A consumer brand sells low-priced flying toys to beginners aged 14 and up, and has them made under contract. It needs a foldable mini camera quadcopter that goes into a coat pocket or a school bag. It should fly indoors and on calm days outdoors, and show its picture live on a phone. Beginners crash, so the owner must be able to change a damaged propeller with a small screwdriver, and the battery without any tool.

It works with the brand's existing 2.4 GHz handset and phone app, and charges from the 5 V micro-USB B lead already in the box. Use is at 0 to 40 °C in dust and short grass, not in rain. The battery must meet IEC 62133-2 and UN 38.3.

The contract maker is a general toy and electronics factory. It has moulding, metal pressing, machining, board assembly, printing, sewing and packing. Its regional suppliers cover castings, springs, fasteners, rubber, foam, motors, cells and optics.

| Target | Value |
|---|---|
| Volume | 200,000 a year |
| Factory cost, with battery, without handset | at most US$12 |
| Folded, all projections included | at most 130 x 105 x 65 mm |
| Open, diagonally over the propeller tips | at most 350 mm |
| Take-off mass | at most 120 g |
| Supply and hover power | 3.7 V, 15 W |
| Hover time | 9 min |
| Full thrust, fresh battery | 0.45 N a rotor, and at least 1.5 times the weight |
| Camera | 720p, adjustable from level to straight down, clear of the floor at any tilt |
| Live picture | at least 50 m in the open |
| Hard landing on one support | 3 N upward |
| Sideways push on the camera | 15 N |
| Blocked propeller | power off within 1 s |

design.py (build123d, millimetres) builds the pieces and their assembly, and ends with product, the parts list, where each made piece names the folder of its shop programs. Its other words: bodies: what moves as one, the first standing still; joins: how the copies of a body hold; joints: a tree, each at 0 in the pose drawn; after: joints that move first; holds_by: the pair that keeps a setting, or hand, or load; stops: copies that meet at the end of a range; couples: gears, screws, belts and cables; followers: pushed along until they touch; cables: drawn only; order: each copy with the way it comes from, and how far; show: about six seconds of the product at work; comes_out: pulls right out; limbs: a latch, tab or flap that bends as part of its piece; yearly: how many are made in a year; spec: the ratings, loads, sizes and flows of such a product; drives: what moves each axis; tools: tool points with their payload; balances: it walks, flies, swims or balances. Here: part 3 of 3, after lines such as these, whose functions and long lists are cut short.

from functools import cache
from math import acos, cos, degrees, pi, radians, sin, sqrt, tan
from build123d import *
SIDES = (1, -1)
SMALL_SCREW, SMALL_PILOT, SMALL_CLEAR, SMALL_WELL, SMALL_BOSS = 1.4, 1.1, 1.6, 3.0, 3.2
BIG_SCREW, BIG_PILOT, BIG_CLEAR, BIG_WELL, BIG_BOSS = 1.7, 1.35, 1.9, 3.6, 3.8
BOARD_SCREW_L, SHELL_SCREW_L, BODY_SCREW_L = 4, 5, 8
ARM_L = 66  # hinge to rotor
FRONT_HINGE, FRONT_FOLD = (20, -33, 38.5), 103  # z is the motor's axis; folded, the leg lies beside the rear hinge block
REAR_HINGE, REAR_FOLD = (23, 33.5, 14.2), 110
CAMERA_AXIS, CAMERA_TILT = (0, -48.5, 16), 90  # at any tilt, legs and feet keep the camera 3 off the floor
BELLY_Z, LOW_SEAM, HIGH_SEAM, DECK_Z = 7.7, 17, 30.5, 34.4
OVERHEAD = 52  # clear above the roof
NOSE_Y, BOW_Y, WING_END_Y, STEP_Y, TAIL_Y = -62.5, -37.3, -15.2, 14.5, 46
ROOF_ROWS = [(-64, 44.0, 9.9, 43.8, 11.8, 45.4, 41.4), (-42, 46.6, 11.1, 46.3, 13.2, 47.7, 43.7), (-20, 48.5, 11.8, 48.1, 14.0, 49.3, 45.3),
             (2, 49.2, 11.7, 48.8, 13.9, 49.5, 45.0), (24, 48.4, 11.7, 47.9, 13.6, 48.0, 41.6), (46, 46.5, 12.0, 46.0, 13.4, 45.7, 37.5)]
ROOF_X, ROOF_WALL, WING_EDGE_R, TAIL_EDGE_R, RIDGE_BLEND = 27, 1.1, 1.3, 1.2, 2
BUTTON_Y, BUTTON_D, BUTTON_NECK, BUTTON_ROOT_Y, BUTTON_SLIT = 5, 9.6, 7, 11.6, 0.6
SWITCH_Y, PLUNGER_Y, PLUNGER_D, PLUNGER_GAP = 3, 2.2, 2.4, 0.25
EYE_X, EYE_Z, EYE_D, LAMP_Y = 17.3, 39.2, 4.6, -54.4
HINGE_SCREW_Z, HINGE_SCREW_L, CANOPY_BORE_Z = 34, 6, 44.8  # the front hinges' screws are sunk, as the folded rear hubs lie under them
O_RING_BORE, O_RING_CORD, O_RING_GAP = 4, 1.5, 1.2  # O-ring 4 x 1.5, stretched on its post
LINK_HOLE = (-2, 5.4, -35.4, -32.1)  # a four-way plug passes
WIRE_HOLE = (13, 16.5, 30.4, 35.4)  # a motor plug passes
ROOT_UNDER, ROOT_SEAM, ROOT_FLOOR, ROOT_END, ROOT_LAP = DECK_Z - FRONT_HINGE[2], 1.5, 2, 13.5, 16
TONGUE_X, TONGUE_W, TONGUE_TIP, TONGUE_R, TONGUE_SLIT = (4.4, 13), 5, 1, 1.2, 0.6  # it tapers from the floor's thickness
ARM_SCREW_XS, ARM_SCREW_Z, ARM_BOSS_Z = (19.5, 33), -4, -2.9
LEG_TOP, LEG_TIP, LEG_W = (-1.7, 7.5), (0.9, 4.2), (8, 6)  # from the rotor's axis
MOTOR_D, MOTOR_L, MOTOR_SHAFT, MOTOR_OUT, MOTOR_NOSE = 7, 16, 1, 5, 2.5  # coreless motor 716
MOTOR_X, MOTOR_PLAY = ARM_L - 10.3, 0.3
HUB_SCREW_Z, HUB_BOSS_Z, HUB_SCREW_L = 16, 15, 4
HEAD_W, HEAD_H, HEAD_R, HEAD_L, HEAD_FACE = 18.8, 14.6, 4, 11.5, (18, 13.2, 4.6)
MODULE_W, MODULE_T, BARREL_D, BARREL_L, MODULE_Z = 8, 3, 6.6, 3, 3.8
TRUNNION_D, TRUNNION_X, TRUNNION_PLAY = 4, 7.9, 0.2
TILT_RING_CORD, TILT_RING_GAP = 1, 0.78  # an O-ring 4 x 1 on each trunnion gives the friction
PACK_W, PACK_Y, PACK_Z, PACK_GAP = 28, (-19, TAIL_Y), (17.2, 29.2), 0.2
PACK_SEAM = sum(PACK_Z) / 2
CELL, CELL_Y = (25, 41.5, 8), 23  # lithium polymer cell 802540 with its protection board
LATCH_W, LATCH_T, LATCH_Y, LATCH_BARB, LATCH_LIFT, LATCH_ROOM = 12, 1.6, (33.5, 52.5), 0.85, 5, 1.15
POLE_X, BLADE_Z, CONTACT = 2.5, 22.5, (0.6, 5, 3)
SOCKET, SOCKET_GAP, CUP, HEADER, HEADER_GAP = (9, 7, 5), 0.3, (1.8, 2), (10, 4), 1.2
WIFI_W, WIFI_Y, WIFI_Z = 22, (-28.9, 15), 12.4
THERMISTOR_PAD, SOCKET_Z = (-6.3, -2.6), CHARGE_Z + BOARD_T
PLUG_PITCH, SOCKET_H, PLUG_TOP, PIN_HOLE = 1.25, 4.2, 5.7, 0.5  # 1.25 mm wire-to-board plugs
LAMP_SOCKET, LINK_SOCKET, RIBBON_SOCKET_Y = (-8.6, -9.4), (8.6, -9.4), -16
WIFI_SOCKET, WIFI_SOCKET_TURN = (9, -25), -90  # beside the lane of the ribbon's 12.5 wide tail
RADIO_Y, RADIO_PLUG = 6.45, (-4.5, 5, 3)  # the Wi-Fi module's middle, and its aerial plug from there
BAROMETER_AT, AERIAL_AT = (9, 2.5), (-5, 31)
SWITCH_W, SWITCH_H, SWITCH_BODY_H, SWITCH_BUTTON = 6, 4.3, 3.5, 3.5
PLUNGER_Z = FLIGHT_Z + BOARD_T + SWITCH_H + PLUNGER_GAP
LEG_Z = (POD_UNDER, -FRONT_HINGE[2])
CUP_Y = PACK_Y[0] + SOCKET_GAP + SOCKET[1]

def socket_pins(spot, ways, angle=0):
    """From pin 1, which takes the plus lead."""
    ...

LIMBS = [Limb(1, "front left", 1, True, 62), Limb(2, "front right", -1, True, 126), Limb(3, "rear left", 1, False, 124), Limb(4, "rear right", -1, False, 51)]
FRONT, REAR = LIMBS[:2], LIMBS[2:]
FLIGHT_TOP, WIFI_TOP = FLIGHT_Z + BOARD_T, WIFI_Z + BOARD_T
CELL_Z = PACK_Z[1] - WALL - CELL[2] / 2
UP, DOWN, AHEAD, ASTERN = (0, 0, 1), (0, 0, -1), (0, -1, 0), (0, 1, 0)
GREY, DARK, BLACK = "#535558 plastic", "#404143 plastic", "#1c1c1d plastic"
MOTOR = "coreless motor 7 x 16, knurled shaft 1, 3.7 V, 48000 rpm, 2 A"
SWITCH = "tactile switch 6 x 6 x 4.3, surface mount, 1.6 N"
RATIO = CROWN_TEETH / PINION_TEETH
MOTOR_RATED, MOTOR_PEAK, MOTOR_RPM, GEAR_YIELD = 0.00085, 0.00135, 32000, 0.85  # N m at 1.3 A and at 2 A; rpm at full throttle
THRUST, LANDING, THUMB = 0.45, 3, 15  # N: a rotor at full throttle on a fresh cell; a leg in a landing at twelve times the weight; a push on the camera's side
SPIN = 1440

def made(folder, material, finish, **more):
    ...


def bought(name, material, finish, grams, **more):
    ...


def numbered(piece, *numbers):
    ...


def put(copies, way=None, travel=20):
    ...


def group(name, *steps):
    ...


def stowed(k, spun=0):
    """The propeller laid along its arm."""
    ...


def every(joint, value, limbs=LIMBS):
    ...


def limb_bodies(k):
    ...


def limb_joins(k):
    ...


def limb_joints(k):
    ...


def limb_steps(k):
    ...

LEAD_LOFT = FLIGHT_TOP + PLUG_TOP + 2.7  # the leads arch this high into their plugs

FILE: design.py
def motor_leads(k):
    """From the motor along the arm, round the hinge post, and to the plug in a loop that the folding arm takes up.
    Red or white is plus, on pin 1 of every socket. A red and blue motor turns clockwise seen from its pinion, and so its rotor anticlockwise."""
    body, s, leads = f"{k.name} arm", k.side, []
    for w, colour, (x, plug_y) in zip(SIDES, ("red", "blue") if k.hand > 0 else ("white", "black"), socket_pins(k.socket, 2)):
        y, z = -k.hand * 2.65, -0.5 + 0.45 * w
        in_arm = [((MOTOR_X - MOTOR_L + 0.4, -k.hand * 1.4, 1.2 * w), (-1, 0, 0)), ((ARM_SCREW_XS[1], y, z), (-1, 0, 0)), ((0, y, z), (-1, 0, 0)), ((-4.6, y / 3, z + 0.6), (-1, k.hand * 0.35, 0))]
        if k.front:
            in_body = [((s * 10.5, -33.5, FLIGHT_TOP + 1.5 + 0.5 * w), (-s, -1, 0)), ((x - s, -37, FLIGHT_TOP + 4.3 + 0.4 * w), UP), ((x, -27, LEAD_LOFT), ASTERN)]
        else:
            rise, low = (s * 14.8, sum(WIRE_HOLE[2:]) / 2 + 0.5 * w), REAR_HINGE[2] - 1.5 + 0.5 * w
            in_body = [((s * 13, 28.5, low), (-s, 0, 0)), ((s * 10.5, 31, low), ASTERN), ((*rise, LOW_SEAM + 0.5), UP), ((*rise, FLIGHT_TOP), UP), ((x + s * 0.8, 28.4, LEAD_LOFT), (-s * 0.4, -1, 0))]
        leads.append({"d": 0.7, "finish": f"{colour} pvc", "through": [*[[body, k.at(p), k.way(d)] for p, d in in_arm], *[["frame", *p] for p in in_body], ["frame", (x, plug_y, FLIGHT_TOP + PLUG_TOP), DOWN]]})
    return leads


def frame_cable(d, finish, *points):
    return {"d": d, "finish": finish, "through": [["frame", *p] for p in points]}


def lamp_leads():
    ends = [(s * EYE_X + w * 1.25, colour) for s in SIDES[::-1] for w, colour in zip(SIDES[::-1], ("red", "black"))]
    return [frame_cable(0.6, f"{colour} pvc", ((x, LAMP_Y + 5, EYE_Z), ASTERN), ((-5.6 + 0.8 * i, -33, LEAD_LOFT - 1.6), ASTERN), ((-6.4 + 0.8 * i, LAMP_SOCKET[1] - 5, LEAD_LOFT), (-0.3, 1, 0)),
                        ((*spot, FLIGHT_TOP + PLUG_TOP), DOWN)) for i, ((x, colour), spot) in enumerate(zip(ends, socket_pins(LAMP_SOCKET, 4)))]


def link_leads():
    """Their loop in the nose pays out through the deck, so that the Wi-Fi board is plugged in with the belly 30 off."""
    leads, hole_x = [], LINK_HOLE[1] - 1.2
    for i, (colour, low, high) in enumerate(zip(("red", "black", "yellow", "green"), socket_pins(WIFI_SOCKET, 4, WIFI_SOCKET_TURN), socket_pins(LINK_SOCKET, 4))):
        off = 0.7 * (i - 1.5)
        hole_y, x = sum(LINK_HOLE[2:]) / 2 - off, hole_x + off
        leads.append(frame_cable(0.6, f"{colour} pvc", ((*low, WIFI_TOP + PLUG_TOP), UP), ((6.6, -28.5, SOCKET_Z + 1.2 - off * 0.8), (-1, -0.6, 0.2)), ((hole_x, hole_y, DECK_Z - 5), UP), ((hole_x, hole_y, DECK_Z), UP),
                                 ((x, -42, FLIGHT_TOP + 1.6), AHEAD), ((x, -48, FLIGHT_TOP + 1.6), AHEAD), ((x, -50.3, FLIGHT_TOP + 3.9), UP), ((x, -48, FLIGHT_TOP + 6.2), ASTERN),
                                 ((x + 1, LINK_SOCKET[1] - 5, LEAD_LOFT), (0.4, 1, 0)), ((*high, FLIGHT_TOP + PLUG_TOP), DOWN)))
    return leads


def ribbon():
    """Its fold in the bow lets it reach its socket with the belly 30 off."""
    front, back, top, low = BOW_Y + 3.3, BOW_Y + 9.3, DECK_Z - 5, WIFI_TOP + 0.6
    in_bow = [((0, BOW_Y + 0.5, LOW_SEAM - 1.5), ASTERN), ((0, front, LOW_SEAM + 2), UP), ((0, front, top - 3), UP), ((0, (front + back) / 2, top), ASTERN),
              ((0, back, top - 3), DOWN), ((0, back, low + 2), DOWN), ((0, back + 2, low), ASTERN), ((0, RIBBON_SOCKET_Y - 3, low), ASTERN)]
    return {"d": 0.2, "finish": "amber polyimide", "through": [["camera", (0, CAMERA_AXIS[1] - MODULE_Z, CAMERA_AXIS[2] - 2), ASTERN], *[["frame", *p] for p in in_bow]]}  # 6 wide, with a tail of 12.5


def video_aerial():
    """A 0.81 coaxial lead from the Wi-Fi module's plug; its last 31 radiate, across the bow and 35 from the cell."""
    x, y, z = RADIO_PLUG[0], RADIO_Y + RADIO_PLUG[1], WIFI_TOP + RADIO_PLUG[2]
    side, bow, low = 0.7 - WIFI_W / 2, BOW_Y + 1.8, WIFI_Z
    return frame_cable(0.8, "grey fep", ((x, y, z), (-1, 0, 0)), ((side, y - 5, z), AHEAD), ((side, -16, z), AHEAD), ((side - 2.2, -31, low), AHEAD), ((-9, bow, low), (1, 0, 0)), ((9, bow, low), (1, 0, 0)), ((12.5, -31, low), ASTERN))


CELL_END = CELL_Y - CELL[1] / 2

product = {
    "name": "Folding mini camera quadcopter",
    "yearly": 200000,
    "pieces": {
        "Chassis": made("chassis", "ABS", DARK), "Canopy": made("canopy", "ABS", GREY), "Belly": made("belly", "ABS", DARK), "Nose grille": made("nose", "ABS", DARK),
        "Front arm": made("front_arm", "ABS", DARK), "Rear arm": made("rear_arm", "ABS", DARK),
        "Arm cover CW": made("arm_cover_cw", "ABS", GREY), "Arm cover CCW": made("arm_cover_ccw", "ABS", GREY), "Pod cap": made("pod_cap", "ABS", BLACK),
        "Pinion": made("pinion", "PA6", "white plastic"), "Crown gear": made("crown_gear", "acetal (POM)", "white plastic"), "Rotor shaft": made("rotor_shaft", "bolt steel 23MnB4", "steel"),
        "Hub": made("hub", "ABS", DARK), "Hub plate": made("hub_plate", "ABS", GREY), "Blade CW": made("blade_cw", "PP", GREY), "Blade CCW": made("blade_ccw", "PP", GREY),
        "Camera bracket": made("camera_bracket", "ABS", BLACK), "Camera front": made("camera_front", "ABS", BLACK), "Camera back": made("camera_back", "ABS", BLACK),
        "Lens window": made("lens_window", "acrylic", "clear"),
        "Battery tray": made("battery_tray", "ABS", DARK), "Battery lid": made("battery_lid", "ABS", DARK),
        "Flight board": made("flight_board", "FR4", "green"), "Wi-Fi board": made("wifi_board", "FR4", "green"), "Charge board": made("charge_board", "FR4", "green"),
        "Barometer pad": made("foam_pad", "foam", "dark grey foam"),

        "Motor can": bought(MOTOR, "steel, nickel plated", "nickel", 2.5), "Motor shaft": bought(MOTOR, "stainless steel", "steel", 0.15),
        "Bush": bought("sintered bronze bush 1.5 x 3 x 2", "sintered bronze", "bronze", 0.07),
        "Thrust washer": bought("shim ring 1.6 x 3 x 0.2, steel", "spring steel", "steel", 0.01),
        "O-ring": {"bought": f"ORING {O_RING_BORE}x{O_RING_CORD}"}, "Tilt O-ring": {"bought": f"ORING {TRUNNION_D}x{TILT_RING_CORD}"}, "Lamp": {"bought": "LED 3", "finish": "clear"},
        "Camera module": bought("camera module 720p, 8 x 8 x 6, 2.8 V 0.15 W, with lens and 24-way ribbon", "plastic, glass", "black plastic", 0.5),
        "Switch body": bought(SWITCH, "pa6", "black plastic", 0.25), "Switch button": bought(SWITCH, "pom", "grey plastic", 0.025),
        "Motor socket": bought("wire-to-board socket, 1.25 pitch, 2 ways, 2 A", "nylon, brass", "ivory plastic", 0.06),
        "Motor plug": bought("wire-to-board plug, 1.25 pitch, 2 ways, 2 A, keyed", "nylon, brass", "white plastic", 0.04),
        "Four-way socket": bought("wire-to-board socket, 1.25 pitch, 4 ways, 1 A", "nylon, brass", "ivory plastic", 0.1),
        "Four-way plug": bought("wire-to-board plug, 1.25 pitch, 4 ways, 1 A, keyed", "nylon, brass", "white plastic", 0.07),
        "Battery header": bought("battery blade connector, 2 poles, 10 A, right angle, for a board", "nylon, brass", "black plastic", 0.7),
        "Battery socket": bought("battery blade socket, 2 poles, 10 A, with solder cups and board lands", "nylon, phosphor bronze", "black plastic", 0.5),
        "Cell": bought("lithium polymer pouch cell 802540, 3.7 V, 800 mAh, 20 C, with 10 A protection board and thermistor", "foil pouch, lithium polymer", "silver foil", 16),
        "Shell screw": {"bought": f"TAPPING {SMALL_SCREW}x{SHELL_SCREW_L}"}, "Board screw": {"bought": f"TAPPING {SMALL_SCREW}x{BOARD_SCREW_L}"}, "Body screw": {"bought": f"TAPPING {BIG_SCREW}x{BODY_SCREW_L}"},
        "Hub screw": {"bought": f"TAPPING {SMALL_SCREW}x{HUB_SCREW_L}", "finish": "blackened steel"}, "Hinge screw": {"bought": f"TAPPING {SMALL_SCREW}x{HINGE_SCREW_L}"},
    },
    "bodies": {
        "frame": ["Chassis-1"],
        **{name: copies for k in LIMBS for name, copies in limb_bodies(k).items()},
        "camera": ["Camera front-1", "Camera back-1", "Lens window-1", "Camera module-1", *numbered("Shell screw", 9, 10)],
        "battery": ["Battery tray-1", "Battery lid-1", "Cell-1", "Charge board-1", "Battery socket-1"],
        "switch": ["Switch button-1"],
    },
    "joins": [
        *[join for k in LIMBS for join in limb_joins(k)],
        ["Lamp-1", "Nose grille-1", "glue"], ["Lamp-2", "Nose grille-1", "glue"],
        ["Lens window-1", "Camera front-1", "glue"], ["Camera module-1", "Camera front-1", "glue"],
        ["Switch body-1", "Flight board-1", "solder"], ["Battery header-1", "Flight board-1", "solder"], ["Barometer pad-1", "Canopy-1", "glue"],  # the pad's adhesive back
        *[[f"Four-way socket-{n}", on, "solder"] for n, on in enumerate(("Flight board-1", "Flight board-1", "Wi-Fi board-1"), 1)],
        *[[f"Four-way plug-{n}", f"Four-way socket-{n}", "press"] for n in (1, 2, 3)],  # friction locks
        ["Battery socket-1", "Charge board-1", "solder"], ["Battery lid-1", "Battery tray-1", "glue"],
        ["Cell-1", "Battery lid-1", "glue"],  # double-sided tape
    ],
    "joints": [
        *[joint for k in LIMBS for joint in limb_joints(k)],
        {"name": "camera tilt", "type": "hinge", "on": "frame", "moves": "camera", "at": CAMERA_AXIS, "axis": (1, 0, 0), "range": [0, CAMERA_TILT], "holds_by": ["Tilt O-ring-1", "Camera front-1"]},  # both rings rub on both shells
        {"name": "battery", "type": "slide", "on": "frame", "moves": "battery", "at": (0, TAIL_Y, PACK_SEAM), "axis": ASTERN, "range": [0, TAIL_Y - PACK_Y[0]], "comes_out": True,
         "after": {"battery latch": LATCH_LIFT}, "holds_by": ["battery latch", "Belly-1"]},
        {"name": "switch", "type": "slide", "on": "frame", "moves": "switch", "at": (0, SWITCH_Y, FLIGHT_TOP + SWITCH_H), "axis": DOWN, "range": [0, 0.25]},
    ],
    "limbs": [
        *[{"name": f"{k.name} detent", "of": k.shell, "box": [(TONGUE_X[0] - 0.1, -TONGUE_W / 2 - 0.1, ROOT_UNDER - 1), (TONGUE_X[1], TONGUE_W / 2 + 0.1, ROOT_UNDER + ROOT_FLOOR + 0.2)],
           "at": k.at((TONGUE_X[1], 0, ROOT_UNDER + ROOT_FLOOR / 2)), "axis": k.way((0, 1, 0)), "range": [0, 4.3]} for k in LIMBS],
        {"name": "battery latch", "of": "Battery tray-1", "box": [(-LATCH_W / 2 - 0.2, LATCH_Y[0], PACK_Z[0] - 1.2), (LATCH_W / 2 + 0.2, LATCH_Y[1] + 0.5, PACK_Z[0] + LATCH_T + 0.2)],
         "at": (0, LATCH_Y[0], PACK_Z[0] + LATCH_T / 2), "axis": (1, 0, 0), "range": [0, LATCH_LIFT]},
        {"name": "power button", "of": "Canopy-1", "box": [(-BUTTON_D / 2 - 0.2, BUTTON_Y - BUTTON_D / 2 - 0.2, PLUNGER_Z - 0.5), (BUTTON_D / 2 + 0.2, BUTTON_ROOT_Y, OVERHEAD - 1)],
         "at": (0, BUTTON_ROOT_Y, ROOF_ROWS[3][1] - ROOF_WALL / 2), "axis": (1, 0, 0), "range": [0, 2.75]},
    ],
    "followers": [
        *[{"joint": f"{k.name} detent", "between": [f"{k.name} detent", k.seat], "toward": -1} for k in LIMBS],
        {"joint": "switch", "between": ["Switch button-1", "power button"], "toward": -1},
    ],
    "stops": [
        *[{"joint": f"{k.name} fold", "at": 0, "between": [k.shell, "Canopy-1" if k.front else k.seat]} for k in LIMBS],
        *[{"joint": f"{k.name} fold", "at": k.fold, "between": [k.shell, k.seat]} for k in LIMBS],
        {"joint": "camera tilt", "at": 0, "between": ["Camera front-1", "Camera bracket-1"]}, {"joint": "camera tilt", "at": CAMERA_TILT, "between": ["Camera back-1", "Camera bracket-1"]},
        {"joint": "battery", "at": 0, "between": ["Battery lid-1", "Chassis-1"]},
    ],
    "couples": [{"follows": f"{k.name} motor", "drive": f"{k.name} rotor", "ratio": RATIO, "between": [k("Pinion"), k("Crown gear")]} for k in LIMBS],
    "drives": [{"joint": f"{k.name} rotor", "by": [k("Motor can"), k("Motor shaft")], "rated": round(MOTOR_RATED * RATIO * GEAR_YIELD, 4), "peak": round(MOTOR_PEAK * RATIO * GEAR_YIELD, 4),
                "speed": round(MOTOR_RPM * 6 / RATIO)} for k in LIMBS],
    "tools": [{"on": "Lens window-1", "at": (0, CAMERA_AXIS[1] - HEAD_L, CAMERA_AXIS[2]), "payload_kg": 0}],
    "balances": True,  # it flies; at rest it stands on two legs and two feet
    # Supply rails
    #   BAT 3.7 V, 4.2 A in hover and 8.6 A peak: cell with its 10 A protection, two 22 AWG leads, blade socket, blade header, flight board.
    #   The pack is charged outside, 5 V 0.5 A by micro-USB: the charge board feeds the blade socket's lands and watches the cell's thermistor.
    #   SW 3.7 V, 0.6 A: from BAT through the transistor that the power button latches. It feeds the regulator, the lamps and the Wi-Fi board.
    #   3.0 V, 0.05 A: regulator on the flight board, for controller, inertial sensor, barometer and radio.
    #   3.3 V 0.4 A, 2.8 V and 1.5 V 0.05 A each: regulators on the Wi-Fi board, for its module and the camera.
    # Loads and inputs
    #   Four motors, 1.2 A in hover and 2 A peak: a low-side transistor of 20 A, a freewheel diode and a 20 milliohm shunt each, two 28 AWG leads to a 2 A plug. They have no brake or encoder.
    #   Unlimited, a blocked motor would draw 6 A. The controller reads each shunt in every pulse and holds the motor to 2 A; after half a second at that limit on under half throttle, it stops all four.
    #   Two lamps, 10 mA each: a resistor each and one transistor, two leads each to the lamp plug. Camera: ribbon to the Wi-Fi board. Wi-Fi board: four leads to the flight board.
    #   Stop: the power button pulls the controller's reset pin, so its outputs float whatever its program does, and the gates' pull-downs shut all four motors off. The handset's stop drops the gate signals.
    "cables": [
        *[lead for k in LIMBS for lead in motor_leads(k)], *lamp_leads(), *link_leads(), ribbon(), video_aerial(),
        *[{"d": 1.3, "finish": f"{colour} silicone", "through": [["battery", (s * POLE_X, CELL_END, CELL_Z), AHEAD], ["battery", (s * POLE_X, CUP_Y + CUP[1], BLADE_Z), AHEAD]]}
          for s, colour in zip(SIDES, ("black", "red"))],
        {"d": 0.6, "finish": "yellow silicone", "through": [["battery", (THERMISTOR_PAD[0], CELL_END, CELL_Z), AHEAD], ["battery", (*THERMISTOR_PAD, SOCKET_Z), DOWN]]},
        frame_cable(0.6, "red pvc", ((*AERIAL_AT, FLIGHT_TOP), UP), *[((AERIAL_AT[0], AERIAL_AT[1] - ahead, FLIGHT_TOP + 6.8), AHEAD) for ahead in (5, 26)]),  # the control radio's aerial
    ],
    "order": [
        *[step for k in LIMBS for step in limb_steps(k)],
        group("camera head", put("Camera front-1"), put("Camera module-1", ASTERN), put("Lens window-1", AHEAD)),
        group("camera", put("Camera bracket-1"), put("Tilt O-ring-1", (-1, 0, 0), 5), put("Tilt O-ring-2", (1, 0, 0), 5), put("@camera head", AHEAD), put("Camera back-1", ASTERN, 25), put(numbered("Shell screw", 9, 10), ASTERN)),
        group("flight board", put("Flight board-1"), put(["Switch body-1", "Switch button-1"], UP), put(numbered("Motor socket", 1, 2, 3, 4) + numbered("Four-way socket", 1, 2), UP),
              put("Battery header-1", DOWN)),
        group("canopy", put("Canopy-1"), put("Barometer pad-1", DOWN), put(numbered("O-ring", 1, 2), DOWN)),
        group("Wi-Fi board", put("Wi-Fi board-1"), put("Four-way socket-3", UP)),
        group("belly", put("Belly-1"), put("@Wi-Fi board", UP), put(numbered("Board screw", 5, 6), UP), put("Four-way plug-3", UP)),  # plug and ribbon go in beside the chassis, just before the belly closes
        group("nose", put("Nose grille-1"), put(numbered("Lamp", 1, 2), ASTERN)),
        group("charge board", put("Charge board-1"), put("Battery socket-1", UP)),
        group("battery lid", put("Battery lid-1"), put("Cell-1", DOWN)),
        group("battery", put("Battery tray-1"), put("@charge board", UP), put("@battery lid", UP)),
        put("Chassis-1"), put("@camera", DOWN, 40), put(numbered("Shell screw", 11, 12), UP),
        put("@flight board", UP, 30), put(numbered("Board screw", 1, 2, 3, 4), UP), put("Four-way plug-2", UP),  # its lead's other plug drops through the deck
        put(numbered("O-ring", 3, 4), DOWN), *[put(f"@{k.name} arm", DOWN, 40) for k in REAR],
        put("@belly", DOWN, 30), put(numbered("Body screw", 3, 4, 5, 6), DOWN),
        put("@nose", UP), *[put(f"@{k.name} arm", UP, 50) for k in FRONT],
        put([*numbered("Motor plug", 1, 2, 3, 4), "Four-way plug-1"], UP),
        put("@canopy", UP, 30), put(numbered("Body screw", 1, 2, 7, 8) + numbered("Hinge screw", 1, 2), DOWN, 45),
        *[put(f"@{k.name} propeller", UP, 30) for k in LIMBS],
        put("@battery", ASTERN, 75),
    ],
    "show": [
        {"light": True, "seconds": 0.2},
        {"move": {**every("rotor", SPIN), "camera tilt": 75}, "seconds": 1.8, "steady": True},
        {"move": {**{name: value for k in LIMBS for name, value in stowed(k, SPIN).items()}, "camera tilt": 0}, "seconds": 0.7},
        {"move": every("fold", REAR_FOLD, REAR), "seconds": 0.7},
        {"move": every("fold", FRONT_FOLD, FRONT), "seconds": 0.7},
        {"move": every("fold", 0, FRONT), "seconds": 0.6},
        {"move": every("fold", 0, REAR), "seconds": 0.6},
        {"move": {**every("rotor", SPIN + 720), **every("blade 1", 0), **every("blade 2", 0)}, "seconds": 1, "steady": True},
    ],
    "spec": {"grams": 91, "volts": 3.7, "watts": 15, "run_hours": 0.15,
             "loads": [*[{"on": k("Hub"), "newtons": THRUST, "way": UP} for k in (FRONT[0], REAR[0])], {"on": FRONT[0].shell, "newtons": LANDING, "way": UP, "at": FRONT[0].at((ARM_L + LEG_TIP[1], 0, LEG_Z[1]))},
                       {"on": "Camera front-1", "newtons": THUMB, "way": (1, 0, 0)}]},
}
